**Folding crop-spraying quadcopter, 50 litres**

**Who needs it and why**
- A provincial plant-protection service buys by tender and lends the craft to its district stations.
- Crews drive to scattered fields, spray, wash the craft and drive on.
- Auditors ask what each field received.

**What it must do**
- Carry 50 L, or 50 kg, of liquid.
- Hover for at least 8 minutes on one charge with the tank kept full.
- Full thrust of at least 1.6 times the take-off weight, for gusts.
- Spray up to 12 L/min over a swath of 8 m.
- Fly rows by itself at a set height over the crop, and see obstacles ahead.
- Record the liquid laid on each field to within 2 L.

**Transport and handling**
- Folded, it fits a pickup bay of 1,500 x 950 x 950 mm.
- One person folds and unfolds it by hand, without tools.
- Two people lift it with the tank empty and the battery out: 50 kg at most.

**What it must fit**
- The battery that the stations already charge: 18 cells, 68.4 V, 30 Ah, 450 A at most, 13.4 kg, body 268 x 112 x 312 mm. It lifts out upward.

**Conditions**
- Dust, pesticide and fertiliser, 0 to 45 °C.
- Washed with a hose every day: IP65 for the electronics.
- Landings at 1 m/s with a full tank.
- A permanent plate with type, masses and serial number.

**Volume and cost**
- 300 a year.
- Works cost of EUR 7,000 at most, without battery. The lowest compliant bid wins, so tooling must pay back at this volume.

**Maker**
- A mid-sized machinery firm with welding, sheet-metal, machining, painting and assembly shops. Its suppliers offer castings, forgings, extrusions, plastics and rubber moulding, composites, springs, printing, coatings and circuit boards.

## Design

**What 50 litres asks of the rotors**

I budget 52.4 kg for the craft with its battery. With 50 kg of liquid that is 102.4 kg, or 251 N on each rotor. I size hover for 260 N and full throttle for 480 N.

Rotor diameter decides the flight time, because hover power is inversely proportional to it. With 1.55 m rotors the ideal power at 260 N is √(260³ / (2 × 1.2 × 1.88)) = 1.97 kW. At 1,500 rpm that is 12.6 N m, and about 17 N m with a real blade's losses. I expect 45 A per motor, so 30 Ah last 30 / (4 × 45) h = 10 minutes. Rotors of 1.2 m would fold more easily, but they need 29% more power and give under 8 minutes.

The motor is a bought stator and magnet ring, rated at 17 N m and 31 N m peak. It drives the blades directly, so no belt or gear runs in the dust. Two 6003 bearings carry the shaft. Each rotor leans 2° (front) or 3.5° (rear) about its arm, so that its thrust helps its drag to turn the craft.

**Arms that fold past each other**

From hinge pin to motor the arms measure 811 mm in front and 829 mm behind. Folded downward they would hit the ground, since the hinges stand only 0.43 to 0.57 m above it. Folded along the body in one plane, the two arms of a side would collide, because their pins are only 508 mm apart.

So the side beams rise 12° toward the nose. The front arms then fold rearward above the rear ones, which fold forward, with 167 mm between the tubes. Clips on the beams hold them.

The arms are 50 x 46 mm carbon tubes. At the edge of the root sleeve the bending is 480 N × 0.744 m = 357 N m. Over a section modulus of 3,480 mm³ that gives 103 MPa, which the tube's supplier must confirm for his lay-up. Aluminium tubes of this section would add 1.2 kg over the four arms. The supplier also cuts the slots and holes.

**A hinge that closes by hand**

Each arm turns on a 12 mm pin and lies in a collar 72 mm farther out. Thrust puts 480 × 757 / 72 = 5.0 kN on the fork and 5.5 kN on the collar. At the front, 0.13 of the thrust points toward the folding side, and with the motor's torque it tries to fold the arm: 480 × 0.13 × 0.81 + 31 = 82 N m, or 1.1 kN at the collar.

A loose clamp screw would hold that, but it needs a tool and can be forgotten. Instead, a band lined with rubber closes the collar. An over-centre lever draws it shut through an eye bolt, and a sprung catch locks the lever.

The hinge base and arm root are milled from 7075. Both are symmetrical above and below, so one piece serves all four corners when turned over. The cost aim settles that: 1,200 equal pieces a year instead of two hands of 600.

**A frame around tank and battery**

The battery stands upright behind the nose and the tank sits behind the battery, between the beams. A battery under the tank would have to come out past it.

The liquid's centre lies 90 mm behind the craft's middle and the battery's 148 mm ahead. Those two alone leave the full craft about 25 mm tail-heavy, so the rear rotors work slightly harder unless the rest weighs toward the nose.

The side beams are 30 x 65 x 2 mm box tube and the cross beams 40 x 50 x 3 mm. Milled corner blocks plug 40 mm into both and are held by M8 screws. A welded frame would lose its temper at the corners, where the arms load it most.

**A tank that stands on scales**

Blow moulding is quicker for each tank, but its tool is hard to pay back at 300 a year. The tank is therefore rotationally moulded in HDPE with a 3.2 mm wall, in a mould of two halves that open sideways.

Four 200 kg weighing cells carry it, which serves the record for each field. Shoulder screws hold it down but let it slide sideways, so scatter in its width does not load the cells. Its front wall stands 11 mm behind the battery and has three ribs against bulging.

**Liquid to the wash of the rotors**

A boom would be one more thing to fold. A spinning-disc nozzle under each front motor uses the rotor's wash to spread the spray.

Two 8 L/min pumps sit behind the sump. Each vents through a 1 mm jet into the tank, so it floods by itself. At 2 bar the jet returns about 0.62 × 0.785 mm² × 20 m/s = 0.6 L/min, which leaves 14.8 L/min for both.

**Current and hoses through a moving joint**

The controllers are limited to 110 A each. With 2 A for the rest, and the sprayers stopped above 400 A, the battery gives 442 A of its 450. That leaves 1.8% for error in the controllers' limits, which their supplier must confirm, or they must be set lower.

Leads and hose pass beside the hinge's lug in a rubber guide. They lie in waves inside the tube, which hold the slack for folding. Sealed plugs join the power leads to the controllers.

**Legs, covers and electronics**

Two skids of bent 25 x 2 mm aluminium tube lean outward, tied by two carbon braces. The front brace carries the terrain and obstacle radars.

The nose holds the flight controller, radio, satellite receiver and a board with a fuse for each 12 V branch that it feeds. Nose and tail covers are ASA mouldings, 2.5 mm thick, with draft and rounded corners. Foam closes the nose's joint and its two main cable openings, and a grommet seals the radars' leads.

**Processes for 300 a year**

Pieces with one constant section, such as motor mounts, tank saddles and battery guides, are sawn from extrusions. Flat metal ones are cut by laser. Stowage clips and brace clamps are moulded, since each craft takes four. Stators, magnet rings, controllers, pumps, nozzles, radars, carbon tubes and blades are bought.

**Assembly and service**

The beams and corners go together first, then tail tray, skids and braces. Hinges, clips and tank seats follow, and each arm arrives complete but for its blades. Nose, tail cover and tank with its pumps come next, then blades and battery. A blade comes off after its strap's two M8 bolts.

**Check against the brief**

- Tank: 51.5 L as drawn. Shrinkage in moulding can scatter by 1.4%, and about 0.4 L of air stays trapped ahead of the filler, which leaves 51.5 × 0.986 − 0.4 = 50.4 L. With a roof 10 mm lower the tank would have 50.7 L as drawn, and some tanks would hold under 50 L; to be tested.
- Hover time: 10 minutes worked out; to be tested.
- Thrust: 4 × 480 N over 1,005 N is 1.9; to be tested.
- Flow: 14.8 L/min by the pumps' rating; to be tested. Swath: to be tested.
- Rows, height and obstacles: the sensors are fitted; to be tested.
- Record within 2 L: to be tested.
- Folded size: met, about 1,300 x 835 x 830 mm in a bay of 1,500 x 950 x 950 mm.
- Folding by hand: no tools needed; one person's effort is to be tested.
- Lift: met, 52.4 − 13.4 = 39.0 kg. Adding up the pieces gives an estimate 3.3 kg higher, still inside 50 kg.
- Battery: its 268 x 112 x 312 mm body has 3 mm on each side between the guides and lifts out upward. The brief doesn't give its runners, latch and plug, so those drawn must be matched to the stations' pack.
- IP65, 0 to 45 °C, dust and chemicals: to be tested. The fuse board is unsealed and relies on the nose's foam. The nose's holes for the camera's leads and the battery socket's feet still need seals.
- Landing at 1 m/s: to be tested. I estimate 150 kg on a rear cell.
- Plate: met, riveted to the right beam. A laser marks its black anodised face with the type, the serial number and four masses, as weighed on the first craft: craft, battery, liquid and take-off.
- Works cost: not costed. Pieces, labour and tooling must be added up against the EUR 7,000 before release. That limit decided the tank's process and the common hinge.

Weak spots, all still open:
- Hover with a full tank uses nearly all of the motor's rated torque. The rating must hold at 45 °C, or a stronger motor is needed.
- The tips of left and right rotors pass only about 60 mm apart. What remains when arms and blades flex is to be worked out.
- No switch reports an unlatched arm, which could fold in flight. Each arm needs switches that keep the motors from starting until it lies in its collar and its catch has locked, since the latch also shuts on an empty collar. Their places at collar and catch, and the way of their leads to the nose, are still to be worked out.
- The motor leads have no fuses, since a blown one would stop a rotor. A short does that anyway and can start a fire, so each arm's supply needs a fuse that carries 110 A and blows only on a short. Its rating, and its room between the bus bars and the openings in the nose's floor, are still to be worked out.
- There is no stop button on the craft. The handset stops the motors, and the battery's switch isolates the craft. The buyer must be asked whether that is enough.
- The arms must be folded with the battery in and one side after the other, or the craft may tip. On each side the rear arm goes first. The skids' front and rear feet must stand farther apart, so that it can't tip half folded, battery in or out; how far is to be worked out.
- Folded rotors need loose holders on the road. Four are to be packed with each craft, but they aren't in the model yet and must be drawn.

**Not to fly yet: latches, leads and feet**

The model that follows doesn't have the arms' switches, the fuses in the motor leads or the wider stance of the feet. These three needs are missed, and they hold up its release.

design.py (build123d, millimetres) builds the pieces and their assembly, and ends with product, the parts list, where each made piece names the folder of its shop programs. Its other words: bodies: what moves as one, the first standing still; joins: how the copies of a body hold; joints: a tree, each at 0 in the pose drawn; stops: copies that meet at the end of a range; springs: their two ends; cables: drawn only; order: each copy with the way it comes from, and how far; show: about six seconds of the product at work; limbs: a latch, tab or flap that bends as part of its piece; carries: the load of its use; yearly: how many are made in a year; spec: the ratings, loads, sizes and flows of such a product; drives: what moves each axis; tools: tool points with their payload; balances: it walks, flies, swims or balances. Part 1 of 5:

FILE: design.py
"""Folding 50-litre crop spraying quadcopter. The nose points to -y, the craft's left is +x."""

from collections import namedtuple
from functools import cache
from math import acos, asin, atan2, cos, degrees, hypot, radians, sin, sqrt, tan

from build123d import *


# ---- Frame: two box beams that rise toward the nose; front and rear are alike, turned end for end
FRAME_Z, BEAM_PITCH = 499, 12
BEAM_X, BEAM_W, BEAM_H, BEAM_L, BOX_WALL, BOX_R = 180, 30, 65, 450, 2, 2
BEAM_IN, BEAM_OUT = BEAM_X - BEAM_W / 2, BEAM_X + BEAM_W / 2
CROSS_Y, CROSS_Z, CROSS_W, CROSS_H, CROSS_WALL = -262, 569, 40, 50, 3
CROSS_TOP = CROSS_Z + CROSS_H / 2
CROSS_SCREW_X, CROSS_SCREW_PITCH = (151, 133), 18  # four M8 in each flange grip 410 N m; an arm gives 275
PLUG_L, SPIGOT_L, PLUG_PLAY, SPIGOT_RAIL, LEAD_IN = 40, 40, 0.15, 11, 1
PLUG_SCREWS, PLUG_SCREW_Z = (9, 27), 22.5  # four M8 in each web grip 420 N m
CORNER_WEB, CHANNEL_H, CORNER_WINDOW, CORNER_WINDOW_X = 11, 30, (-290, -250, 562, 581), 170
WIRE_SLOT_X, WIRE_SLOT = 93, (48, 24)
TAIL_SLOT_AT, TAIL_SLOT = (117, 332), (48, 68)
HOSE_D, HOSE_SLOT_Y, HOSE_SLOT, HOSE_CLIP_Y, HOSE_DROP = 8, -150, (44, 14), (-50, 90), 7  # the nozzle hoses run under the beams
WIRE_SLOT_R, TRIM_T, TRIM_LIP = 8, 1, 1.2  # rubber edging in the slots
RATING_Y, RATING_SIZE, RATING_RIVETS, RATING_RIVET = 38, (84, 44, 1), (74, 34), (3.2, 8)  # the rating plate on the right beam
NOSE_FIXING_X, NOSE_FIXING_Y, HEAD_ROOM = 171.5, (-284, -236), (8.5, 4.8)  # the covers clear the frame's screws and have their own

# ---- Arm hinge. Along the arm is u, toward the side that it folds to v, along the pin w; the origin is in the latch collar
COLLAR_AT, HINGE_PITCH, ARM_SWEEP = (262, -322, 566), 7.5, 44
STOW_SPLAY = 4  # the folded arms stand off the beams, so that the rear blades pass the front legs
FOLD = 90 + ARM_SWEEP - STOW_SPLAY
ARM_L = (739, 757)  # collar to motor axis: front, rear
TUBE_D, TUBE_WALL, TUBE_SEAT, BOND = 50, 2, -46, 0.2
RIVET_U, RIVET_D, RIVET_L, RIVET_ANGLE = -25, 4.8, 12, 45  # two blind rivets clock the tube and back up its bond
SLEEVE_D, SLEEVE_END = 56, 13
PIN_U, PIN_V, PIN_D, BUSH_D, BUSH_FLANGE, BUSH_L = -72, 26, 12, 14, 20, 17
ROOT_H, ROOT_FACE, ROOT_FLOOR, ROOT_SIDE, ROOT_WEB, ROOT_EAR_R = 62, -38, -52, 47, 6.5, 16
LUG_H, LUG_R, LUG_FOOT_Y, FORK_GAP = 42, 12, 40, 44.1
PLATE_X, PLATE_T, PLATE_H, PLATE_Y = BEAM_OUT - COLLAR_AT[0], 9, 60, (0, 102)
PLATE_SCREW_Y, PLATE_SCREW_W, PLATE_DOWEL_Y, PLATE_DOWEL = (27, 90), 19, (21, 93), (8, 16)  # the dowels take the twist, the screws the prying
WINDOW_Y, WINDOW_H = (30, 57), 20  # the leads pass beside the lug, and wrap round it as the arm folds
LEAD_GUIDE_T, LEAD_GUIDE_H, LEAD_GUIDE_END, LEAD_GUIDE_SQUEEZE = 3, 16, 15, 0.2  # rubber lines the window and the lug, as far round as this angle
LEAD_WAYS = {"plus": (-5.5, 3.75, 6), "minus": (-5.5, -3.75, 6), "hose": (2, 0, 8), "signal": (8, 4.3, 4), "nozzle": (8, -4.3, 4)}  # from the window's middle: y, w, diameter
CABLE_WAY_D, BUSHING_BORE, BUSHING_FLANGE = 38, 32, (41, 2)  # a nylon bushing lines the way into the arm
SLACK_WAVE, POWER_WAVE, SLACK_U = 13.5, 17, range(20, 500, 57)  # waves in the tube hold the slack for a fold; the power pair runs outermost round the lug and has deeper ones
CRADLE_IN, CRADLE_OUT, COLLAR_L, FORK_SLOT = -29.5, -43, 24, 8.4
MILL_R = 3.2  # inside corners

# ---- Latch: a band round the sleeve, an eye bolt that sets its squeeze, a cam lever that goes past centre in the collar's hook, and a sprung catch that locks the lever
LATCH_PIN_D, LATCH_PRESS, LATCH_PLAY, TONGUE_T = 5, 0.02, 0.1, 8
BAND_PIVOT, BAND_EYE, CAM_AT, BAND_SLOT, BAND_SLOT_Z, BAND_STOP_V = (8.5, -35.5), (30, 34), (-5, 46), 14, 22, 16.5  # the slot passes an 8 mm socket spanner
CAM_R, CAM_THROW, PAST_CENTRE, SEAT_R, HOOK_TOP = 7.5, 2.5, 8, 11.5, 48.5
EYE_D, EYE_T, EYE_BOLT_L, BARREL_D, BARREL_WAIST, BARREL_FLATS = 12, 6, 50, 10, 7, (13, 8.2)  # DIN 444, M5; the flats take the spanner and the thin nut
CATCH_AT, CATCH_PIN_D, CATCH_ROOF, CATCH_BITE, CATCH_NOTCH, CATCH_NOTCH_W = (-41, 36.5), 4, 42.3, 3, (15, 6, 3.5), 15
CATCH_SPRING, CATCH_SPRING_COILS, CATCH_SPRING_FREE = (0.6, 5), 8, 17.5  # wire and coil's diameter
CATCH_SPRING_V, CATCH_SPRING_W, TRIGGER_W = -55, (30.5, 44.3), 32  # between the floors of its seats
BAND_LINER_W, BAND_LINER_WRAP, BAND_SQUEEZE = 20, 76, 0.5  # the rubber that keeps the shut latch tight
PULL = degrees(atan2(BAND_EYE[1] - CAM_AT[1], BAND_EYE[0] - CAM_AT[0]))
CATCH_OPEN, LEVER_OPEN, LINK_OPEN, BAND_OPEN = 12, 136, 160, 112

# ---- Power pod. The origin is where the motor's axis meets the tube's; x points outward
ROTOR_TWIST = (2, 3.5)  # each rotor leans about its arm so that its thrust turns the craft the same way as its drag: front, rear
MOUNT_DOWEL = (6, 20)  # through the mount into the tube: it sets that lean
MOUNT_X, MOUNT_TOP, MOUNT_W, MOUNT_T, MOUNT_EAR = (-60, 45), 44, 84, 7, -44
MOUNT_SCREWS, HANGER_SCREWS, CLAMP_SCREW_Z = (-52, 6, 35), (-36, -12), -38
CLAMP_WALL, CLAMP_SLIT, CLAMP_EARS = 3.5, 2, 18
FOOT_HOLES = (50, 70)  # four M6
BASE_D, BASE_T, PILOT_D, PILOT_H = 148, 8, 40, 2
BEARING_BORE, BEARING_D, BEARING_W, BEARING_Z = 17, 35, 10, (52, 80)  # 6003
STATOR_D, STATOR_Z, STATOR_H, STATOR_SEAT, STATOR_SCREW_R, SLOTS, POLES = 142, 68, 25, 44, 28, 36, 42
BELL_D, BELL_BORE, BELL_Z = 155, 149, (62, 100)
CAP_LOW, CAP_TOP, COVER_D, COVER_T, COVER_SCREW_R, COOLING_SLOTS = 97, 102, 164, 1, 71, 24
HUB_Z, HUB_T, HUB_W, HUB_BLOCK, HUB_SCREWS = CAP_TOP + COVER_T, 8, 40, (40, 44, 10), (24, 30)
HUB_SEAT_L = 6.5  # the shaft's seat ends this far up the hub; above it the bore closes in under the nut's washer
PIVOT_R, PIVOT_D, BLADE_ROOT_R, BLADE_ROOT_T, WASHER_T = 46, 8, 21, 17, 1
BLADE_Z = HUB_Z + HUB_T + WASHER_T + BLADE_ROOT_T / 2
DISC_SPRING, SPRING_GAP = (16.3, 31.5, 1.75, 2.45), 1.9  # DIN 2093 A31.5: 3.8 kN hold the root flat on its washers up to 76 N m; full throttle gives 72 at most
STRAP_Z, STRAP_T, STRAP_W = BLADE_Z + BLADE_ROOT_T / 2 + WASHER_T + SPRING_GAP, 5, 38
BLADE_SWING, BLADE_BUSH_D, BLADE_BUSH_BORE = 101, 16, 8.2
BLADE_SLEEVE_D, BLADE_SLEEVE_L = 18, 15  # a lined steel sleeve, bonded into the root, runs on the bush
# from the pivot: station, leading edge, trailing edge, thickness, pitch, rise. The pitch is what the motor's rated torque bears in hover
BLADE_ROWS = [(30, 19, -19, 12, 0, 0), (55, 23, -25, 14, 5, 0), (90, 31, -42, 14, 15, 0), (140, 40, -66, 14, 19, 2), (215, 46, -85, 13, 16, 4), (300, 45, -76, 11, 12.5, 5),
              (440, 40, -57, 8, 9, 5), (600, 32, -41, 6, 7, 5), (700, 25, -29, 4, 6, 5), (727, 14, -24, 3, 6, 5)]
BOWL_Z, BOWL_END, BOWL_SCREW_Z = (-34, 40, 80), -120, 48
BOWL_END_LEAN = 4  # from waist to keel, over 3 degrees: the mould shuts on this face round the tube
ESC_X, ESC_SIZE, ESC_Z, ESC_FIN_H = -187, (130, 76, 41), 32, 11
ESC_CLAMP_X, ESC_CLAMP_L, ESC_CLAMP_TAPER, ESC_SCREWS = -202, 31, 10, (24, 64)
ARM_PLUG_X, ARM_PLUG, ARM_PLUG_Z, DRAIN_X, DRAIN_SLOT = -148, (36, 20, 36), 8, -90, (38, 18)
ARM_PLUG_EARS, ARM_PLUG_SCREW_PITCH = (42, 14, 3), 32  # two screws hold the plug 12 deep in the speed controller
PLUG_NECK_D, PLUG_NECK_L, PLUG_NECK_Z = 17, 9, 13.5  # an ear clamp shuts the plug's neck on the leads
PHASE_X, PHASE_Y, PHASE_D = -65, (-9, 0, 9), 6  # the phase leads rise through the motor's base, inside the bell
NOZZLE_X, NOZZLE_SCREW_Z, DISC_Z, HANGER_T = -24, (-56, -72), -236, 3  # a spinning nozzle under each front motor

# ---- Stowage clips
CLIP_Y, CLIP_T, CLIP_WALL, CLIP_FOOT_T, CLIP_SCREWS, LINER_T, LINER_W, LINER_WRAP = 205, 24, 3.5, 4, (-68, -92), 3, 12, 216
GRIP_D, GRIP_L, GRIP_U = TUBE_D + 2, 40, 66  # a rubber sleeve on each tube, where the clip takes it
CLIP_WEB_T, CLIP_R, CLIP_MOUTH, STUD_Z, STUD_D, STUD_HEAD = 2.5, 0.9, 12, 36, 6, (8, 2.5)
TIE_T, TIE_W, TIE_BEND_Z, TIE_SQUEEZE, TIE_OPEN = 4, 18, 29, 0.5, 100  # a rubber strap across the mouth, buttoned on two studs

# ---- Landing gear: each skid is a flat bend that leans outward about the beam
SKID_D, SKID_WALL, SKID_BEND_R, SKID_X, SKID_LEAN = 25, 2, 50, 176, 6.6
LEG_TOPS, LEG_RAKE = ((-292, 528), (267, 385)), 28  # where the legs meet the corners; the rake is to the beam's normal
KNEE_Z, HUMP_Z, HUMP_Y, HUMP_RUN = 433, 176, (-197, 100), 71
PAD_D, PAD_L, PAD_Y, PAD_SCREW = 52, 92, (-347, 252), (27, 18)
SOCKET_D, SOCKET_L, SOCKET_FLANGE, SOCKET_SCREW, SOCKET_BOLT = 33, 62, (62, 34, 10), 24, 42
BRACE_D, BRACE_Z, BRACE_GAP, TEE_L, TEE_EAR, TEE_LEAN, TEE_WALL, TEE_STUB = 20, (366, 248), 17.5, 46, (20.5, 16), 6.2, 3, 57
RADAR_PLATE, RADAR_LEAN, RADAR_BOLT_X, SHEET_T = (130, 62), 24, 52, 2

# ---- Nose and tail covers
SHELL, SHELL_R, DRAFT, SEAM_Z, RIM_W, RIM_H = 2.5, 2, 1.5, 601, 2, 3
INSIDE_R, RIB_ROOT_R = 1.5, 0.7  # where the mouldings' walls meet, and at the roots of their ribs and bosses
SHUT_OFF = 4  # the lean of an open edge, where one half of the mould shuts on the other
GASKET_T, GASKET_GAP, GASKET_STOP_D = 3, 2, 6  # foam, squeezed by a third when the lid meets its stops
NOSE_REAR, DECK_Z, CHIN_Z, SHOULDER_Z = -208, 638, 528, 556
NOSE_PLAN = [(180, NOSE_REAR), (180, -347), (121, -373), (98, -444), (30, -456)]
NOSE_SCREWS = [(125, -376), (152, -203.5)]
PLUG_BAY, PLUG_BAY_SLOPE, DECK_SLOT = (66, -268), 25, (22, 7, -250)  # the hump is cut back round the battery's plug
POST_AT, POST_TOP, POST_STEP = (157, -261), 697, 657
CAMERA_Z, CAMERA_BACK, CAMERA_SIZE, CAMERA_POCKET = 560, 427, (106, 24, 40), (69, -424, 587)
TRAY_Z, TRAY_Y, TRAY_SIZE, TRAY_POSTS = 539, -352, (210, 112), (104, 96)
SOCKET_Y, BAR_Y, BAR_SIZE, LUG_X, LUG_PITCH = -226, (-274.5, -250.5), (118, 19, 3), 52, 9.5
TERMINAL_X, FEED_X, SOCKET_TOWER = 32, -18, (90, 19)
SOCKET_FOOT_X, SOCKET_FOOT_D, DRIVER_HOLE_D = 42, 9, 11  # the battery socket's metal feet pass the nose's floor and are screwed to the cross beam from inside it
CONTACT, PILOT_PIN, PILOT_PIN_X = (3, 14, 15), (4, 17), 39  # the blades and two leading pins stand on the craft; the pack's live contacts lie sunk in slots
BOARD_Y, BOARD_SIZE, BOARD_SCREWS, BOARD_POST = -324, (92, 54, 1.6), (84, 46), 6
GROMMET_AT, GROMMET_D, GROMMET_PITCH = (-80, -310), 12, 4.6  # for the radars' leads
CABLE_SEAL_T, CABLE_SEAL_LAP = 4, 4.5
GRILLE_Y, GRILLE_SLOT, GRILLE_PITCH, GRILLE_SLOTS, MEMBRANE = -406, (14, 3.5), 7, 9, (72, 22, 0.3)
AERIAL_Y, AERIAL_Z, AERIAL_SCREW_X, AERIAL_SEAT_Z = -378, 677, 42, 682.4
TAIL_PLAN, TAIL_TOP = [(163, 243), (163, 362), (110, 392), (58, 392), (42, 408)], 474

# ---- Tank and battery
TANK_WALL, TANK_R, TANK_BLEND, TANK_FRONT = 3.2, 9, 4, -86
TANK_X = {"ridge": 127, "shoulder": 205, "waist": 158, "sump": 122}
PANEL_Y, PANEL_Z = -81, (345, 635)  # the wall behind the battery stands 11 from the pack
RIB_Z, RIB_WIDTHS, RIB_DEPTH = (410, 475, 540), (32, 16), 18  # full, warm and crept, the ribbed wall comes 6 nearer; the ribs run out at the sides, where the mould parts
SEAT_Y, SEAT_L, SEAT_T, SEAT_SCREWS = (-35, 155), 56, 5, (36, 18)
SEAT_NOTCH, FRONT_NOTCH, FOOT_X = (59, 99), (39, 96), BEAM_OUT - 2
BOSS_FLANGE, BOSS_BODY, BOSS_THREAD_L = (24, 3), (16, 11), 12.5  # blind M6 bosses, spun into the tank's wall
TANK_BOLT_Z, TANK_BOLT, TANK_FLOAT = 75, (8, 10), 3  # shoulder screws hold the tank down and lengthwise; across, they slide as far as its width scatters
TANK_BOLT_THREAD_L = 11  # ISO 7379, M6
CELL_SIZE, CELL_SCREW_PITCH, SADDLE_T, SADDLE_SCREW_PITCH = (26, 44, 10), 34, 4, 18  # a rear cell carries 17 kg at rest, and 150 in a landing at 1 m/s
CELL_TOP = BEAM_H / 2 + SEAT_T + CELL_SIZE[2]
TANK_FLOOR = CELL_TOP + SADDLE_T
FILLER_AT, FILLER_LEAN, NECK_D, NECK_H, CAP_D, SEAL_T = (0, 216, 739), 9.5, 110, 38, 130, 2  # the tank's roof rises with the filler
SUMP_FLOOR = ((-62, 206), (105, 186))
OUTLET_Y, OUTLET_L, BARB_D, BARB_L = 72, 34, 19, 18  # the outlet lies in the lowest part of the floor
SUCTION_D, SUCTION_R, SUCTION_LEG = 25, 36, 60  # a moulded elbow hose; its legs are measured from the corner
PUMP_X, PUMP_Y, PUMP_Z, PUMP_PLATE_T, PUMP_BOSSES, PUMP_SCREWS = 30, 148, 258, 3, (104, 84), (26, 28)
BLEED_HOSE, BLEED_JET, BLEED_Z, BLEED_BARB_L, BLEED_BEND_Y = (4, 7), 1, 39, 12, 170  # the top of each pump's volute vents into the tank, so the pumps flood as it is filled
RETURN_AT, RETURN_FLANGE, RETURN_HOLE_D = (20, 319), (20, 3), 12  # above the pumps
METER_Y, METER_SIZE = 268, (96, 52, 30)
BATTERY_Y, BATTERY_SIZE, BATTERY_Z, BATTERY_LEDGE = -148, (268, 112, 312), 352, 596
HANDLE_Y, HANDLE_SCREW_X, HANDLE_FOOT_T = BATTERY_Y - 8, 120, 3
GUIDE_L, GUIDE_SCREW_Y, GUIDE_SCREW_Z = 104, 27, 548
GUIDE_SLOT, GUIDE_LIP, GUIDE_FLARE = 30, (9, 6), (5, 18)
GUIDE_WEB, BOLT_D, BOLT_DROP, BOLT_THROW = (-19, -16), 10, 20, 5.5  # for the battery's latch bolt

# ---- Standard parts
PITCH = {3: 0.5, 4: 0.7, 5: 0.8, 6: 1, 8: 1.25, 12: 1.75}
CLEAR = {3: 3.4, 4: 4.5, 5: 5.5, 6: 6.6, 8: 8.4}
CAP_HEAD = {3: 5.5, 4: 7, 5: 8.5, 6: 10}  # ISO 4762
BUTTON_HEAD = {3: (5.7, 1.65), 4: (7.6, 2.2), 5: (9.5, 2.75), 6: (10.5, 3.3), 8: (14, 4.4)}  # ISO 7380
NUT = {3: (5.5, 2.4, 4), 4: (7, 3.2, 5), 5: (8, 4.7, 6.2), 8: (13, 6.8, 9.2), 12: (18, 10.8, 14.4)}  # ISO 7040
WASHER_M4 = (4.3, 9, 0.8)  # ISO 7089
WASHER_M8 = (8.4, 21, 4)  # DIN 7349; it covers the run-out of the hinge pin's thread
WASHER_M12 = (13, 24, 2.5)  # ISO 7089
RIVET_NUT_D, RIVET_NUT_L, RIVET_NUT_HEAD = 7, 10, 9
RIVET_CLEAR = {3.2: 3.3, 4.8: 4.9}  # for sealed blind rivets, ISO 15973 and ISO 16585
REAM_STOCK = 0.3
THIN_NUT_T = 2.5  # ISO 4035, M5

X, Y, Z = Vector(1, 0, 0), Vector(0, 1, 0), Vector(0, 0, 1)
SIDES = (1, -1)
ON_BASE = (Align.CENTER, Align.CENTER, Align.MIN)


# ======== Places ========
def point(place, *at):
    return (place * Pos(*at)).position


def way(place, direction):
    return point(place, direction) - place.position


def facing(at, up):
    return Plane(at, z_dir=up).location


def polar(start, length, angle):
    return start[0] + length * cos(radians(angle)), start[1] + length * sin(radians(angle))


def grid(size):
    return [(a * size[0] / 2, b * size[1] / 2) for a in SIDES for b in SIDES]


FRAME = Pos(0, 0, FRAME_Z) * Rot(-BEAM_PITCH, 0, 0)
END_FOR_END = Pos(0, 0, FRAME_Z) * Rot(180, 0, 0) * Pos(0, 0, -FRAME_Z)
ENDS = (Location(), END_FOR_END)
OVER = Rot(0, 180, 0)
# Arms in the order front left, front right, rear left, rear right
ARM_NAMES, UPRIGHT = ("front left", "front right", "rear left", "rear right"), (True, False, False, True)
ANTICLOCKWISE = (False, True, True, False)  # seen from above
HINGES = [end * Pos(side * COLLAR_AT[0], *COLLAR_AT[1:]) * Rot(HINGE_PITCH, 0, 0) * Rot(0, 90 - 90 * side, 0) for end in ENDS for side in SIDES]
TO_ARM = Rot(0, 0, -ARM_SWEEP)
ARMS = [hinge * TO_ARM for hinge in HINGES]
LATCHES = [arm if up else arm * OVER for arm, up in zip(ARMS, UPRIGHT)]
PINS = [arm * Pos(PIN_U, PIN_V, 0) * (Location() if up else OVER) for arm, up in zip(ARMS, UPRIGHT)]
PIN_AT = point(TO_ARM, PIN_U, PIN_V, 0)
LEVER_PIVOT = polar(CAM_AT, -CAM_THROW, PULL + PAST_CENTRE)
SEAT_AT = polar(CAM_AT, CAM_R - SEAT_R, PULL)
PODS = [Plane(point(arm, ARM_L[k // 2], 0, 0), way(arm, X), way(arm, X).cross(Z.cross(way(arm, X)))).location * Rot(ROTOR_TWIST[k // 2] * (1 if ANTICLOCKWISE[k] else -1), 0, 0) for k, arm in enumerate(ARMS)]
ROTORS = [pod * Rot(0, 0, 90) for pod in PODS]
BLADES = [rotor * Rot(0, 0, turn) * Pos(PIVOT_R, 0, BLADE_Z) for rotor in ROTORS for turn in (0, 180)]
CLIP_X = PIN_AT.X + PIN_V / cos(radians(STOW_SPLAY)) + (CLIP_Y - PIN_AT.Y) * tan(radians(STOW_SPLAY))  # the folded tube's axis
CLIP_FOOT = PLATE_X - CLIP_X
CLIPS = [end * Pos(side * COLLAR_AT[0], *COLLAR_AT[1:]) * Rot(HINGE_PITCH, 0, 0) * Pos(side * CLIP_X, CLIP_Y, 0) * Rot(0, 0, 90 - 90 * side) for end in ENDS for side in SIDES]
SEATS = [FRAME * Pos(side * BEAM_X, y, 0) * Rot(0, 0, 90 - 90 * side) for y in SEAT_Y for side in SIDES]
GUIDES = [Pos(side * BEAM_IN, BATTERY_Y, BATTERY_LEDGE - GUIDE_L) * Rot(0, 0, 90 - 90 * side) for side in SIDES]
CROSSES = [Pos(0, CROSS_Y, CROSS_Z), END_FOR_END * Pos(0, CROSS_Y, CROSS_Z)]
FILLER = Pos(*FILLER_AT) * Rot(-FILLER_LEAN, 0, 0)
PUMPS = [Pos(side * PUMP_X, PUMP_Y, PUMP_Z) * Rot(0, 90 - 90 * side, 0) for side in SIDES]
SUMP_Y, SUMP_SLOPE = SUMP_FLOOR[1][0], degrees(atan2(SUMP_FLOOR[0][1] - SUMP_FLOOR[1][1], SUMP_FLOOR[1][0] - SUMP_FLOOR[0][0]))
OUTLET = Pos(0, OUTLET_Y, SUMP_FLOOR[1][1] + (SUMP_Y - OUTLET_Y) * tan(radians(SUMP_SLOPE))) * Rot(-SUMP_SLOPE, 0, 0)
TIES = [clip * Rot(180 * (k // 2), 0, 0) for k, clip in enumerate(CLIPS)]
TAIL_Z = CROSSES[1].position.Z - CROSS_H / 2
SKIDS = [FRAME * Pos(side * SKID_X, 0, -BEAM_H / 2) * Rot(0, -side * SKID_LEAN, 0) for side in SIDES]


def on_skid(y, z, side=1):
    """The point of the skid's plane that lies at this station and height."""
    drop = -BEAM_H / 2 - point(FRAME.inverse(), 0, y, z).Z
    return Vector(side * (SKID_X + drop * tan(radians(SKID_LEAN))), y, z)


def skid_corners():
    (front, front_z), (rear, rear_z), low = *LEG_TOPS, PAD_D / 2
    knee = front - (front_z - KNEE_Z) * tan(radians(LEG_RAKE + BEAM_PITCH))
    return [(front, front_z), (knee, KNEE_Z), (knee - (KNEE_Z - low) * tan(radians(BEAM_PITCH)), low), (HUMP_Y[0] - HUMP_RUN, low), (HUMP_Y[0], HUMP_Z), (HUMP_Y[1], HUMP_Z),
            (HUMP_Y[1] + HUMP_RUN, low), (rear + (rear_z - low) * tan(radians(LEG_RAKE - BEAM_PITCH)), low), (rear, rear_z)]


def leg(start, end, side, z=None):
    """A place on a straight of the skid: z runs up the leg, x outward."""
    top, low = (on_skid(*skid_corners()[k], side) for k in (start, end))
    up = (top - low).normalized()
    return Plane(top if z is None else top + up * ((z - top.Z) / up.Z), X * side - up * (side * up.X), up).location


SOCKETS = [leg(*run, side) for run in ((0, 1), (8, 7)) for side in SIDES]
SOCKET_WEDGE = degrees(asin(-way(SOCKETS[0], Z).X))
TEE_LEGS = [leg(*run, side, z) for run, z in zip(((1, 2), (8, 7)), BRACE_Z) for side in SIDES]
TEES = [at * Rot(0, TEE_LEAN, 0) for at in TEE_LEGS]
BRACES = [Pos(0, at.position.Y, at.position.Z) for at in TEES[::2]]
PADS = [Plane(on_skid(y, PAD_D / 2, side), on_skid(y + 1, PAD_D / 2, side) - on_skid(y, PAD_D / 2, side), Z).location for y in PAD_Y for side in SIDES]
RADAR_BRACKET = BRACES[0] * Pos(0, 0, -BRACE_D / 2 - SHEET_T)
RADAR_BEND_Y, RADAR_BEND_R = -30, 3
RADAR_FACE = Pos(0, RADAR_BEND_Y, SHEET_T + RADAR_BEND_R) * Rot(90 - RADAR_LEAN, 0, 0) * Pos(0, 0, SHEET_T + RADAR_BEND_R)  # y runs up the tongue, z out of it

# ======== Holes and outlines ========
# kind: "clear" or "ream" (through), "blind", "flat" (square bottom), "tap" (through) or "tap blind"; sink: a countersink's diameter
Bore = namedtuple("Bore", "at along d depth kind sink", defaults=("clear", 0))


def moved(holes, place):
    return [h._replace(at=point(place, Vector(h.at)), along=way(place, Vector(h.along))) for h in holes]


def mirrored(holes):
    return [h._replace(at=Vector(-h.at.X, h.at.Y, h.at.Z), along=Vector(-h.along.X, h.along.Y, h.along.Z)) for h in moved(holes, Location())]


def heads(holes, lift=0):
    """Where the screws of these holes bear, lift before their mouths."""
    return [facing(Vector(h.at) - h.along * lift, -h.along) for h in holes]


def far_mouths(holes):
    """The lead-ins at the other ends of these through holes."""
    return [Bore(Vector(h.at) + h.along * h.depth, -h.along, h.d, h.sink / 2 - h.d / 2 + 0.1, sink=h.sink) for h in holes]


def tails(holes, grip):
    """Where nuts bear, grip behind the mouths."""
    return [facing(Vector(h.at) + h.along * grip, h.along) for h in holes]


def drill(holes):
    """Cuts the holes from the part that is being built."""
    for h in holes:
        r, lead = h.d / 2, 0 if "blind" in h.kind or h.kind == "flat" else 0.01
        side = [(h.sink / 2, 0), (r, h.sink / 2 - r)] if h.sink else [(r, -lead)]
        side.append((r, h.depth + lead))
        if h.kind in ("tap blind", "ream blind"):  # the drill goes on beyond the tap or the reamer
            core, more = (r - PITCH[h.d] / 2, 2 * PITCH[h.d]) if "tap" in h.kind else (r - REAM_STOCK / 2, 1)
            side += [(core, h.depth), (core, h.depth + more)]
        tip = side[-1][1] + (side[-1][0] * tan(radians(31)) if "blind" in h.kind else 0)
        section = Face(Wire.make_polygon([(x, 0, z) for x, z in [(0, side[0][1]), *side, (0, tip)]]))
        add(facing(h.at, h.along) * Solid.revolve(section, 360, Axis.Z), mode=Mode.SUBTRACT)


def outline(corners, inset=0):
    """A face through corners (x, y) or (x, y, radius), moved inward by inset."""
    spots = [Vector(*c[:2]) for c in corners]
    turn = 1 if sum(a.cross(b).Z for a, b in zip(spots, spots[1:] + spots[:1])) > 0 else -1
    rounds = []
    for before, here, after, corner in zip(spots[-1:] + spots, spots, spots[1:] + spots[:1], corners):
        a, b = (here - before).normalized(), (after - here).normalized()
        radius = corner[2] - inset * turn * (1 if a.cross(b).Z > 0 else -1) if len(corner) > 2 and corner[2] else 0
        rounds.append((here + Z.cross(a + b) * (turn * inset / (1 + a.dot(b))), radius))
    with BuildSketch() as sketch:
        Polygon(*[at for at, _ in rounds][::turn], align=None)
        for at, radius in rounds:
            if radius > 0:
                fillet(sketch.vertices().sort_by_distance(at)[0], radius)
    return sketch.sketch.face()


def both_sides(half):
    """An outline that is symmetric about x = 0, from its right half."""
    return half + [(-c[0], *c[1:]) for c in half[::-1] if c[0]]


def above_and_below(half):
    """An outline that is symmetric about y = 0, from its upper half."""
    return half + [(c[0], -c[1], *c[2:]) for c in half[::-1] if c[1]]


def pad(face, plane, start, end, mode=Mode.ADD, taper=0):
    """Extrudes a sketch on that plane from start to end."""
    return extrude(plane.offset(start) * face, abs(end - start), plane.z_dir * (1 if end > start else -1), taper=taper, mode=mode)


def cut_to(corners, plane, inset=0):
    """Keeps what lies within this outline, seen square to the plane."""
    pad(outline(corners, inset), plane, -600, 600, Mode.INTERSECT)


def turned(profile, mode=Mode.ADD, place=Location()):
    """Revolves corners (r, z) about z."""
    return add(place * Solid.revolve(Plane.XZ * outline(profile), 360, Axis.Z), mode=mode)


def rect(x0, x1, y0, y1, r=0):
    return [(x0, y0, r), (x1, y0, r), (x1, y1, r), (x0, y1, r)]


def disc(d, at=(0, 0)):
    return Face(Wire.make_circle(d / 2, Plane((*at, 0))))


def slot(length, width, at=(0, 0), angle=0):
    with BuildSketch() as sketch:
        with Locations(at):
            SlotOverall(length, width, rotation=angle)
    return sketch.sketch.face()


@cache
def ring(bore, d, height):
    with BuildPart() as part:
        turned(rect(bore / 2, d / 2, 0, height))
    return part.part


def inside_corners(shape):
    """The edges at which two faces meet in a notch."""
    sides, found = {}, []
    for face in shape.faces():
        for edge in face.edges():
            sides.setdefault(edge, []).append(face)
    for edge, faces in sides.items():
        if len(faces) == 2:
            a, b = (face.normal_at(edge @ 0.5) for face in faces)
            found += [edge] * (a.get_angle(b) > 5 and shape.solid().is_inside(edge @ 0.5 + (a - b).normalized() * 0.05))
    return ShapeList(found)


def other_hand(piece, plane=Plane.YZ):
    with BuildPart() as part:
        add(mirror(piece, plane, mode=Mode.PRIVATE))
    return part.part


FRONT = Plane.XZ  # its normal is -y


def yz(place, y, z, r=0):
    at = point(place, 0, y, z)
    return at.Y, at.Z, r


# ======== Frame ========
PLUG_HOLES = [Bore((BEAM_X + face * BEAM_W / 2, d - BEAM_L / 2, side * PLUG_SCREW_Z), X * -face, CLEAR[8], BOX_WALL) for face in SIDES for d in PLUG_SCREWS for side in SIDES]
HOSE_CLIP_HOLES = [Bore((BEAM_X, y, -BEAM_H / 2), Z, 5, BOX_WALL) for y in HOSE_CLIP_Y]
CLIP_HOLES = [Bore((CLIP_FOOT + CLIP_FOOT_T, 0, w), -X, CLEAR[5], CLIP_FOOT_T) for w in CLIP_SCREWS]
SEAT_HOLES = [Bore((BEAM_W / 2 + SEAT_T, side * SEAT_SCREWS[0] / 2, SEAT_SCREWS[1]), -X, CLEAR[5], SEAT_T) for side in SIDES]
GUIDE_HOLES = [Bore((-3, side * GUIDE_SCREW_Y, GUIDE_SCREW_Z - BATTERY_LEDGE + GUIDE_L), X, CLEAR[5], 3) for side in SIDES]


def rivet_nut_holes(side):
    """For the clips, tank seats and battery guide on one beam, in the craft's coordinates."""
    k = SIDES.index(side)
    holes = [h for at in CLIPS[k::2] for h in moved(CLIP_HOLES, at)] + [h for at in SEATS[k::2] for h in moved(SEAT_HOLES, at)] + moved(GUIDE_HOLES, GUIDES[k])
    return [Bore(h.at + h.along * h.depth, h.along, RIVET_NUT_D, BOX_WALL, sink=RIVET_NUT_HEAD) for h in holes]


BEAM_HOLES = moved(PLUG_HOLES + moved(PLUG_HOLES, Rot(180, 0, 0)) + HOSE_CLIP_HOLES + moved(rivet_nut_holes(1), FRAME.inverse()), Pos(-BEAM_X, 0, 0))


def box_section(w, h, length, plane, wall=BOX_WALL):
    with BuildPart() as part:
        pad(outline(rect(-w / 2, w / 2, -h / 2, h / 2, BOX_R)), plane, -length / 2, length / 2)
        pad(outline(rect(-w / 2, w / 2, -h / 2, h / 2), wall), plane, -length / 2, length / 2, Mode.SUBTRACT)
    return part.part


@cache
def make_left_beam():
    with BuildPart() as part:
        add(box_section(BEAM_W, BEAM_H, BEAM_L, FRONT))
        pad(slot(*HOSE_SLOT, (0, HOSE_SLOT_Y), 90), Plane.XY, -BEAM_H / 2, 0, Mode.SUBTRACT)
        drill(BEAM_HOLES)
    return part.part


RATING_ON_BEAM = Plane((-BEAM_W / 2, RATING_Y, 0), Y, -X).location
RATING_PLATE = FRAME * Pos(-BEAM_X, 0, 0) * RATING_ON_BEAM
RATING_HOLES = [Bore((x, y, RATING_SIZE[2]), -Z, RIVET_CLEAR[RATING_RIVET[0]], RATING_SIZE[2]) for x, y in grid(RATING_RIVETS)]
BEAM_RATING_HOLES = moved([Bore((x, y, 0), -Z, RIVET_CLEAR[RATING_RIVET[0]], BOX_WALL) for x, y in grid(RATING_RIVETS)], RATING_ON_BEAM)


@cache
def make_right_beam():
    with BuildPart() as part:
        add(other_hand(make_left_beam()))
        drill(BEAM_RATING_HOLES)
    return part.part


@cache
def make_rating_plate():
    with BuildPart() as part:
        with BuildSketch():
            RectangleRounded(*RATING_SIZE[:2], 3)
            with GridLocations(*RATING_RIVETS, 2, 2):
                Circle(RIVET_CLEAR[RATING_RIVET[0]] / 2, mode=Mode.SUBTRACT)
        extrude(amount=RATING_SIZE[2])
    return part.part


CROSS_TOP_HOLES = [Bore((x, y, CROSS_H / 2), -Z, CLEAR[8], CROSS_WALL) for station in CROSS_SCREW_X for x, y in grid((2 * station, CROSS_SCREW_PITCH))]
CROSS_LOW_HOLES = moved(CROSS_TOP_HOLES, Rot(180, 0, 0))
CROSS_HOLES = CROSS_TOP_HOLES + CROSS_LOW_HOLES
CROSS_NUT_HOLES = [Bore((side * 55, 0, -CROSS_H / 2), Z, RIVET_NUT_D, CROSS_WALL, sink=RIVET_NUT_HEAD) for side in SIDES]  # at the rear for the tail cover's rivet nuts, at the front drains
CROSS_SOCKET_HOLES = [Bore((side * SOCKET_FOOT_X, 0, CROSS_H / 2), -Z, CLEAR[5], CROSS_WALL) for side in SIDES]
CROSS_DRIVER_HOLES = [Bore((side * SOCKET_FOOT_X, 0, -CROSS_H / 2), Z, DRIVER_HOLE_D, CROSS_WALL) for side in SIDES]


def wire_slot(x=0, y=0, margin=0, size=WIRE_SLOT):
    return outline(rect(x - size[0] / 2, x + size[0] / 2, y - size[1] / 2, y + size[1] / 2, WIRE_SLOT_R), -margin)


def edging(shape, wall):
    """A rubber channel round a slot in a wall that lies on z = 0; shape gives the slot, grown by a margin."""
    with BuildPart() as part:
        pad(shape(TRIM_LIP), Plane.XY, -TRIM_T, 0)
        pad(shape(0.1), Plane.XY, 0, wall)
        pad(shape(TRIM_LIP), Plane.XY, wall, wall + TRIM_T)
        pad(shape(-TRIM_T), Plane.XY, -TRIM_T, wall + TRIM_T, Mode.SUBTRACT)
    return part.part


@cache
def make_cable_edging():
    return edging(lambda margin: wire_slot(margin=margin), CROSS_WALL)


@cache
def make_tray_edging():
    return edging(lambda margin: wire_slot(margin=margin, size=TAIL_SLOT), SHEET_T)


@cache
def make_hose_edging():
    return edging(lambda margin: slot(*(size + 2 * margin for size in HOSE_SLOT), angle=90), BOX_WALL)


@cache
def make_hose_clip():
    """Its barbed stem is pushed into the beam."""
    with BuildPart() as part:
        turned([(0, -2), (4.5, -2), (4.5, 0), (2.5, 0), (2.5, BOX_WALL), (2.9, BOX_WALL), (1.8, BOX_WALL + 3), (0, BOX_WALL + 3)])
        pad(disc(HOSE_D + 3.4, (0, -HOSE_DROP)), FRONT, -4, 4)
        pad(disc(HOSE_D, (0, -HOSE_DROP)), FRONT, -4, 4, Mode.SUBTRACT)
    return part.part


@cache
def make_cross_beam():
    with BuildPart() as part:
        add(box_section(CROSS_W, CROSS_H, 2 * BEAM_IN, Plane.YZ, CROSS_WALL))
        for side in SIDES:
            pad(wire_slot(side * WIRE_SLOT_X), Plane.XY, 0, CROSS_H / 2, Mode.SUBTRACT)
        drill(CROSS_HOLES + CROSS_NUT_HOLES + CROSS_SOCKET_HOLES + CROSS_DRIVER_HOLES)
    return part.part


PLATE_HOLES = [Bore((PLATE_X + PLATE_T, y, side * PLATE_SCREW_W), -X, CLEAR[8], PLATE_T, sink=18) for y in PLATE_SCREW_Y for side in SIDES]
PLATE_DOWEL_HOLES = [Bore((PLATE_X, y, 0), X, PLATE_DOWEL[0] + 0.02, PLATE_T, "ream", PLATE_DOWEL[0] + 1) for y in PLATE_DOWEL_Y]
SOCKET_HOLES = [Bore((0, side * SOCKET_SCREW, -SOCKET_FLANGE[2]), Z, CLEAR[6], SOCKET_FLANGE[2] + 1) for side in SIDES]
LEG_PADS = [SOCKETS[0], END_FOR_END * SOCKETS[2]]  # both corners are drawn as if they stood at the front left
SPIGOT = (CROSS_Y - CROSS_W / 2 + CROSS_WALL + PLUG_PLAY, CROSS_Y + CROSS_W / 2 - CROSS_WALL - PLUG_PLAY, CROSS_TOP - CROSS_H + CROSS_WALL + PLUG_PLAY, CROSS_TOP - CROSS_WALL - PLUG_PLAY)
SPIGOT_R, PLUG_FIT = 1.5, BOX_WALL + PLUG_PLAY


def corner_holes(rear):
    holes = [Bore(h.at + h.along * PLATE_T, h.along, 8, CORNER_WEB + 3, "tap blind") for h in moved(PLATE_HOLES, HINGES[0])]
    holes += [Bore(h.at, -h.along, PLATE_DOWEL[0] - LATCH_PRESS, PLATE_DOWEL[1] / 2, "ream blind", h.sink) for h in moved(PLATE_DOWEL_HOLES, HINGES[0])]
    holes += [Bore(h.at + h.along * PLUG_FIT, h.along, 8, BEAM_W - 2 * PLUG_FIT, "tap") for h in moved(PLUG_HOLES, FRAME) if h.along.X < 0]
    holes += [Bore(h.at + h.along * (CROSS_WALL + PLUG_PLAY), h.along, 8, SPIGOT_RAIL + 5, "tap") for h in moved(CROSS_HOLES, CROSSES[0]) if h.at.X > 0]
    holes += [] if rear else [Bore((NOSE_FIXING_X, y, CROSS_TOP), -Z, 4, 7, "tap blind") for y in NOSE_FIXING_Y]
    return holes + [Bore(h.at + h.along * (SOCKET_FLANGE[2] - 1), h.along, 6, 13, "tap blind") for h in moved(SOCKET_HOLES, LEG_PADS[rear])]

def corner(rear):
    """Joins a side beam, a cross beam, a hinge and a leg; the cables turn inside it."""
    end, half, fit = -BEAM_L / 2, BEAM_H / 2, PLUG_FIT
    top, low = yz(FRAME, end, half), yz(FRAME, end, -half)
    rake = -(LEG_RAKE - BEAM_PITCH) if rear else LEG_RAKE + BEAM_PITCH
    seat = [polar(yz(LEG_PADS[rear], 0, 0), reach, -rake) for reach in (-33, 33)]
    body = [top, (-218, 607, 4), seat[1], seat[0], (-322, 586, 6), (-322, 556, 6), (-300, 537, 6), (-250, 537, 12), low] if rear else \
        [top, (-218, 607, 4), (-306, 599, 6), (-322, 586, 6), (-322, 556, 4), seat[0], seat[1], low]
    (y0, y1, z0, z1), floor, tip, r = SPIGOT, BEAM_OUT - CORNER_WEB, end + PLUG_L, 6.2
    with BuildPart() as part:
        pad(outline(body), Plane.YZ, BEAM_IN, BEAM_OUT)
        pad(outline([yz(FRAME, y, z, 3 * (y > end)) for y, z, _ in rect(end, tip, fit - half, half - fit)]), Plane.YZ, BEAM_IN + fit, BEAM_OUT - fit)
        for side in SIDES:  # reliefs, so that the beam butts on its shoulder, and the plug's lead-ins
            pad(disc(2 * MILL_R, yz(FRAME, end + MILL_R, side * (half - fit))[:2]), Plane.YZ, BEAM_IN, BEAM_OUT, Mode.SUBTRACT)
            x = BEAM_X + side * (BEAM_W / 2 - fit)
            pad(outline([(x + side, tip - LEAD_IN - 1), (x - side * (LEAD_IN + 1), tip + 1), (x + side, tip + 1)]), Plane(FRAME), -half, half, Mode.SUBTRACT)
        pad(outline(rect(*SPIGOT, SPIGOT_R)), Plane.YZ, BEAM_IN - SPIGOT_L, BEAM_IN)
        chamfer(part.faces().sort_by(Axis.X)[0].edges(), LEAD_IN)
        way_through = [(y0 + 3.5, z0 + SPIGOT_RAIL, r), (y1 + 3, z0 + SPIGOT_RAIL, r), yz(FRAME, end - 4, -CHANNEL_H / 2, r), yz(FRAME, tip + 1, -CHANNEL_H / 2), yz(FRAME, tip + 1, CHANNEL_H / 2),
                       yz(FRAME, end - 4, CHANNEL_H / 2, r), (y1 + 8, z1 - SPIGOT_RAIL, r), (y0 + 3.5, z1 - SPIGOT_RAIL, r)]
        pad(outline(way_through), Plane.YZ, BEAM_IN - SPIGOT_L, floor, Mode.SUBTRACT)
        pad(outline(rect(*CORNER_WINDOW, r)), Plane.YZ, CORNER_WINDOW_X, BEAM_OUT, Mode.SUBTRACT)
        if not rear:  # seat for the nose's floor
            pad(outline(rect(-330, -200, CROSS_TOP, 620)), Plane.YZ, BEAM_IN, floor, Mode.SUBTRACT)
        drill(corner_holes(rear))
    return part.part


@cache
def make_front_left_corner():
    return corner(False)


@cache
def make_front_right_corner():
    return other_hand(make_front_left_corner())


@cache
def make_rear_left_corner():
    return corner(True)


@cache
def make_rear_right_corner():
    return other_hand(make_rear_left_corner())


# ======== Arm hinge and latch ========
ACROSS_ARM = Plane(TO_ARM * Plane.YZ.location)
BUSH_HOLES = [Bore((PIN_AT.X, PIN_AT.Y, LUG_H / 2), -Z, BUSH_D, LUG_H, "ream", BUSH_D + 1)]
PIVOT_HOLES = [Bore((COLLAR_L / 2, BAND_PIVOT[0], side * BAND_PIVOT[1]), -X, LATCH_PIN_D - LATCH_PRESS, COLLAR_L, "ream", LATCH_PIN_D + 0.8) for side in SIDES]
CREST = SEAT_AT[1] - SEAT_R
WINDOW, WINDOW_MIDDLE = rect(*WINDOW_Y, -WINDOW_H / 2, WINDOW_H / 2, 6), sum(WINDOW_Y) / 2


def plan(u, v, r=0):
    at = point(TO_ARM, u, v, 0)
    return at.X, at.Y, r


def on_plate(v, x):
    """Where the line at v beside the arm meets the plane x."""
    return plan((x - v * sin(radians(ARM_SWEEP))) / cos(radians(ARM_SWEEP)), v)[:2]


@cache
def make_hinge_base():
    face, throat = PLATE_X + PLATE_T, SLEEVE_D / 2 + 0.02
    with BuildSketch() as collar:
        add(outline(above_and_below([(15, throat + 3), (15, 41, 3), (7, HOOK_TOP, 2), (SEAT_AT[0], HOOK_TOP), (SEAT_AT[0], CREST), (-25, CREST, 4), (CRADLE_OUT, LUG_H / 2 + 3, 4)])))
        add(outline(above_and_below([(16, throat + 4), (12, throat), (0, throat)])), mode=Mode.SUBTRACT)
        with Locations(*[(SEAT_AT[0], side * SEAT_AT[1]) for side in SIDES]):
            Circle(SEAT_R, mode=Mode.SUBTRACT)
    pin, neck = tuple(PIN_AT)[:2], PIN_AT.Y - 3
    with BuildSketch() as web:
        add(outline([on_plate(CRADLE_OUT, PLATE_X), plan(0, CRADLE_OUT), plan(0, CRADLE_IN + 7), plan(-COLLAR_L / 2, CRADLE_IN + 7), plan(-COLLAR_L / 2, CRADLE_IN, 6.2), (*on_plate(CRADLE_IN, face), 6.2),
                     (face, LUG_FOOT_Y, 6.2), polar(pin, LUG_R, -60), (PIN_AT.X, neck), (face, neck), (face, neck + 9), (PLATE_X, neck + 9)]))
        add(disc(2 * LUG_R, pin))
        for root in ((face, neck), (PIN_AT.X - LUG_R, neck)):
            fillet(web.vertices().sort_by_distance(root)[0], 5.2)
    with BuildPart() as part:
        pad(outline(rect(PLATE_X, face, on_plate(CRADLE_OUT, PLATE_X)[1], PLATE_Y[1])), Plane.XY, -PLATE_H / 2, PLATE_H / 2)
        pad(web.sketch.face(), Plane.XY, -LUG_H / 2, LUG_H / 2)
        pad(collar.sketch.face(), ACROSS_ARM, -COLLAR_L / 2, COLLAR_L / 2)
        pad(disc(2 * throat), ACROSS_ARM, -COLLAR_L, COLLAR_L, Mode.SUBTRACT)
        for side in SIDES:  # slots for the eye bolt and the band's tongue, and notches for the catch: left and right are one piece, turned over
            pad(outline([plan(*c) for c in rect(-FORK_SLOT / 2, FORK_SLOT / 2, -2, 24, 3.5)]), Plane.XY, side * 20, side * 50, Mode.SUBTRACT)
            pad(slot(*CATCH_NOTCH[:2], (0, side * CATCH_NOTCH_W)), Plane(TO_ARM * FRONT.location), -CRADLE_OUT - CATCH_NOTCH[2], 1 - CRADLE_OUT, Mode.SUBTRACT)
        pad(outline(WINDOW), Plane.YZ, PLATE_X, PIN_AT.X + LUG_R, Mode.SUBTRACT)
        drill(PLATE_HOLES + PLATE_DOWEL_HOLES + BUSH_HOLES + far_mouths(BUSH_HOLES) + moved(PIVOT_HOLES, TO_ARM))
    return part.part


LEAD_GUIDE_HOLES = [Bore((PLATE_X + PLATE_T, WINDOW_MIDDLE + y, w), -X, d, PLATE_T) for y, w, d in LEAD_WAYS.values()]


@cache
def make_lead_guide():
    """The window squeezes its block on the leads, which are laid in through knife cuts; folded, they bend round its tongue and touch no metal."""
    pin, r = tuple(PIN_AT)[:2], LUG_R + LEAD_GUIDE_T
    with BuildSketch() as tongue:
        add(disc(2 * r, pin))
        add(disc(BUSH_FLANGE, pin), mode=Mode.SUBTRACT)
        add(outline([pin, polar(pin, 2 * r, -90), polar(pin, 2 * r, -40), polar(pin, 2 * r, LEAD_GUIDE_END)]), mode=Mode.INTERSECT)
        add(outline(rect(PLATE_X + PLATE_T, PIN_AT.X, PIN_AT.Y - r, PIN_AT.Y - LUG_R + 1)))
    with BuildPart() as part:
        pad(tongue.sketch.face(), Plane.XY, -LEAD_GUIDE_H / 2, LEAD_GUIDE_H / 2)
        add(make_hinge_base(), mode=Mode.SUBTRACT)
        pad(outline(WINDOW, -LEAD_GUIDE_SQUEEZE), Plane.YZ, PLATE_X, PLATE_X + PLATE_T)
        drill(LEAD_GUIDE_HOLES)
    return part.part


@cache
def make_root_bushing():
    """Snaps into the arm root's floor; both its lips are round."""
    bore, r, (flange, high), wall = BUSHING_BORE / 2, CABLE_WAY_D / 2, BUSHING_FLANGE, TUBE_SEAT - ROOT_FLOOR
    with BuildPart() as part:
        turned([(bore, -high, 3), (flange / 2, -high, 1), (flange / 2, 0), (r, 0), (r, wall), (r + 0.5, wall), (r - 0.5, wall + 3), (bore, wall + 3, 2)])
    return part.part


ROOT_HOLES = [Bore((PIN_U, PIN_V, ROOT_H / 2), -Z, PIN_D, ROOT_H, "ream", PIN_D + 1)]
RIVET_HOLES = [h for side in SIDES for h in moved([Bore((RIVET_U, SLEEVE_D / 2, 0), -Y, RIVET_CLEAR[RIVET_D], RIVET_L)], Rot(side * RIVET_ANGLE, 0, 0))]


@cache
def make_arm_root():
    flank, half = -SLEEVE_D / 2 - 0.5, ROOT_H / 2
    with BuildPart() as part:
        pad(outline([(ROOT_FACE, flank), (ROOT_FACE, ROOT_SIDE), (PIN_U, ROOT_SIDE), (PIN_U - ROOT_EAR_R, PIN_V + 8, 12), (PIN_U - ROOT_EAR_R, PIN_V - 8, 12), (-47, flank)]), Plane.XY, -half, half)
        pad(outline(above_and_below([(ROOT_SIDE, half - 3), (ROOT_SIDE - 3, half), (-10, half), (flank, 12)])), Plane.YZ, PIN_U - ROOT_EAR_R, ROOT_FACE, Mode.INTERSECT)
        pad(disc(SLEEVE_D), Plane.YZ, ROOT_FACE, SLEEVE_END)
        pad(outline(rect(-45, ROOT_SIDE - ROOT_WEB, -FORK_GAP / 2, FORK_GAP / 2, 5.2)), Plane.YZ, PIN_U - ROOT_EAR_R, ROOT_FLOOR, Mode.SUBTRACT)
        pad(outline(rect(0, ROOT_SIDE, -FORK_GAP / 2, FORK_GAP / 2)), Plane.YZ, PIN_U - ROOT_EAR_R, PIN_U, Mode.SUBTRACT)
        pad(disc(TUBE_D + BOND), Plane.YZ, TUBE_SEAT, SLEEVE_END, Mode.SUBTRACT)
        pad(disc(TUBE_D + BOND + 2 * LEAD_IN), Plane.YZ, SLEEVE_END, SLEEVE_END - LEAD_IN, Mode.SUBTRACT, taper=45)
        pad(disc(CABLE_WAY_D), Plane.YZ, ROOT_FLOOR, TUBE_SEAT, Mode.SUBTRACT)
        for u, w in grid((13, 19)):  # four pockets in the web
            pad(outline(rect(u - 59, u - 49, w - 7.5, w + 7.5, 2.2)), FRONT, -ROOT_SIDE, 3 - ROOT_SIDE, Mode.SUBTRACT)
        for side in SIDES:  # pockets between the ribs that run from the pin
            for pocket in ([(-61, 29, 2.2), (-42, 24, 2.2), (-42, 40, 2.2), (-61, 40, 2.2)], [(-63, 23, 2.2), (-42, -3, 2.2), (-42, 19, 2.2)], [(-71, 16, 2.2), (-59, -6, 2.2), (-46, -6, 2.2)]):
                pad(outline(pocket), Plane.XY, side * half, side * (half - 1.5), Mode.SUBTRACT)
        drill(ROOT_HOLES + far_mouths(ROOT_HOLES) + RIVET_HOLES)
    return part.part


PIN_HEAD, PIN_THREAD, PIN_THREAD_L, PIN_R = (18, 3), 8, 16, PIN_D / 2 - 0.01
PIN_LOW, PIN_TOP = -ROOT_H / 2, ROOT_H / 2 + PIN_HEAD[1]  # the washer stops on the shank, so the nut can't close the fork
PIN_PROFILE = [(0, PIN_LOW - PIN_THREAD_L), (PIN_THREAD / 2 - 1, PIN_LOW - PIN_THREAD_L), (PIN_THREAD / 2, PIN_LOW - PIN_THREAD_L + 1), (PIN_THREAD / 2, PIN_LOW), (PIN_R - 0.5, PIN_LOW),
               (PIN_R, PIN_LOW + 0.5), (PIN_R, ROOT_H / 2, 0.5), (PIN_HEAD[0] / 2, ROOT_H / 2), (PIN_HEAD[0] / 2, PIN_TOP - 0.5), (PIN_HEAD[0] / 2 - 0.5, PIN_TOP), (0, PIN_TOP)]


PIN_KEY = (6, 5)  # hexagon socket: across flats, deep


def key_pilot(key, top):
    return Bore((0, 0, top), -Z, key[0] + 0.1, key[1] + 1.5, "blind")


def key_socket(key, top):
    """The hexagon that holds a shaft while its lock nut is turned."""
    with BuildSketch() as hexagon:
        RegularPolygon(key[0] / 2, 6, major_radius=False)
    return Plane.XY.offset(top) * hexagon.sketch.face()


@cache
def make_hinge_pin():
    with BuildPart() as part:
        turned(PIN_PROFILE)
        extrude(key_socket(PIN_KEY, PIN_TOP), -PIN_KEY[1], mode=Mode.SUBTRACT)
        drill([key_pilot(PIN_KEY, PIN_TOP)])
    return part.part


@cache
def make_hinge_bush():
    bore, r, end = PIN_D / 2 + 0.01, BUSH_D / 2, 1 - BUSH_L
    with BuildPart() as part:
        turned([(bore, 0.5), (bore + 0.5, 1), (BUSH_FLANGE / 2 - 0.6, 1), (BUSH_FLANGE / 2, 0.4), (BUSH_FLANGE / 2, 0), (r, 0), (r, end + 0.6), (r - 0.3, end), (bore, end)])
    return part.part


def blind_rivet(d, length):
    """Setting swells its shank to fill the hole, as drawn, and its tail behind the wall."""
    r, shank = d / 2, RIVET_CLEAR[d] / 2
    with BuildPart() as part:
        turned([(0.55 * r, -length), (r - 0.4, -length), (shank, 0.4 - length), (shank, 0), (d - 0.1, 0), (d - 0.1, 0.4), (r + 0.2, 0.55 * r), (0.55 * r, 0.55 * r)])
    return part.part


@cache
def make_tube_rivet():
    return blind_rivet(RIVET_D, RIVET_L)


@cache
def make_plate_rivet():
    return blind_rivet(*RATING_RIVET)


BAND_BORE = SLEEVE_D + 2 * (LINER_T - BAND_SQUEEZE)
BAND_HOLES = [Bore((COLLAR_L / 2, *BAND_EYE), -X, BARREL_D, COLLAR_L, "ream", BARREL_D + 0.8), Bore((TONGUE_T / 2, *BAND_PIVOT), -X, LATCH_PIN_D + LATCH_PLAY, TONGUE_T, "ream", LATCH_PIN_D + 0.8)]
BAND_FACE_HOLE = Bore((0, 38, -4), -Y, 4, 3, "blind")


@cache
def make_latch_band():
    """Its cheeks stop on the collar's hook when the arm is out, which keeps the catch in its notch."""
    with BuildPart() as part:
        pad(outline([(17, -28), (23, -34), (38, -17, 6), (38, 42, 7), (BAND_STOP_V, 42, 5), (BAND_STOP_V, 24)]), Plane.YZ, -COLLAR_L / 2, COLLAR_L / 2)
        pad(outline([(2, -29, 6), (2, -42, 6), (15, -42, 8), (23, -34), (23, -24), (17, -24), (17, -29, 4)]), Plane.YZ, -TONGUE_T / 2, TONGUE_T / 2)
        pad(disc(BAND_BORE), Plane.YZ, -COLLAR_L / 2, COLLAR_L / 2, Mode.SUBTRACT)
        pad(outline(rect(-BAND_SLOT / 2, BAND_SLOT / 2, 10, 45)), Plane.XY, BAND_SLOT_Z, 45, Mode.SUBTRACT)
        drill([*BAND_HOLES, BAND_FACE_HOLE])
    return part.part


def liner(bore, width, wrap):
    """A rubber strip that lies in this bore."""
    with BuildPart() as part:
        strip = Rot(0, 0, 180 - wrap / 2) * (Plane.XZ * outline(rect(bore / 2 - LINER_T, bore / 2, -width / 2, width / 2)))
        revolve(strip, Axis.Z, wrap)
    return part.part


@cache
def make_band_liner():
    return liner(BAND_BORE, BAND_LINER_W, BAND_LINER_WRAP)


LINK_L = hypot(BAND_EYE[0] - LEVER_PIVOT[0], BAND_EYE[1] - LEVER_PIVOT[1])
LINK = Plane((0, *LEVER_PIVOT), (0, BAND_EYE[0] - LEVER_PIVOT[0], BAND_EYE[1] - LEVER_PIVOT[1]), X).location  # x runs along the eye bolt


@cache
def make_latch_link():
    with BuildPart() as part:
        pad(disc(EYE_D), Plane.XY, -EYE_T / 2, EYE_T / 2)
        pad(disc(5), Plane.YZ, 4, EYE_BOLT_L)
        drill([Bore((0, 0, EYE_T / 2), -Z, LATCH_PIN_D + LATCH_PLAY, EYE_T)])
    return part.part


BARREL_R, BARREL_END = BARREL_D / 2 - 0.03, COLLAR_L / 2
BARREL_PROFILE = [(0, BARREL_END), (BARREL_R - 0.5, BARREL_END), (BARREL_R, BARREL_END - 0.5), (BARREL_R, 0.5 - BARREL_END), (BARREL_R - 0.5, -BARREL_END), (0, -BARREL_END)]
BARREL_HOLE = Bore((BARREL_WAIST / 2, 0, 0), -X, 5.2, BARREL_WAIST)


@cache
def make_latch_barrel():
    """Turns in the band. Two nuts on its flats set the eye bolt's length: the thin one is run up by hand and drops between the narrow flat's shoulders, which hold it while a socket spanner tightens the lock nut."""
    with BuildPart() as part:
        turned(BARREL_PROFILE)
        for side, length in zip(SIDES, BARREL_FLATS):
            with Locations((side * (BARREL_WAIST + BARREL_D) / 2, 0, 0)):
                Box(BARREL_D, BARREL_D, length, mode=Mode.SUBTRACT)
        drill([BARREL_HOLE])
    return part.part


SPRING_SEAT_D = CATCH_SPRING[1] + 0.6
LEVER_HOLES = [Bore((COLLAR_L / 2, *at), -X, d - LATCH_PRESS, COLLAR_L, "ream", d + 0.8) for at, d in ((LEVER_PIVOT, LATCH_PIN_D), (CATCH_AT, CATCH_PIN_D))]
LEVER_SEAT = Bore((0, CATCH_SPRING_V, CATCH_ROOF), Z, SPRING_SEAT_D, CATCH_SPRING_W[1] - CATCH_ROOF, "blind")
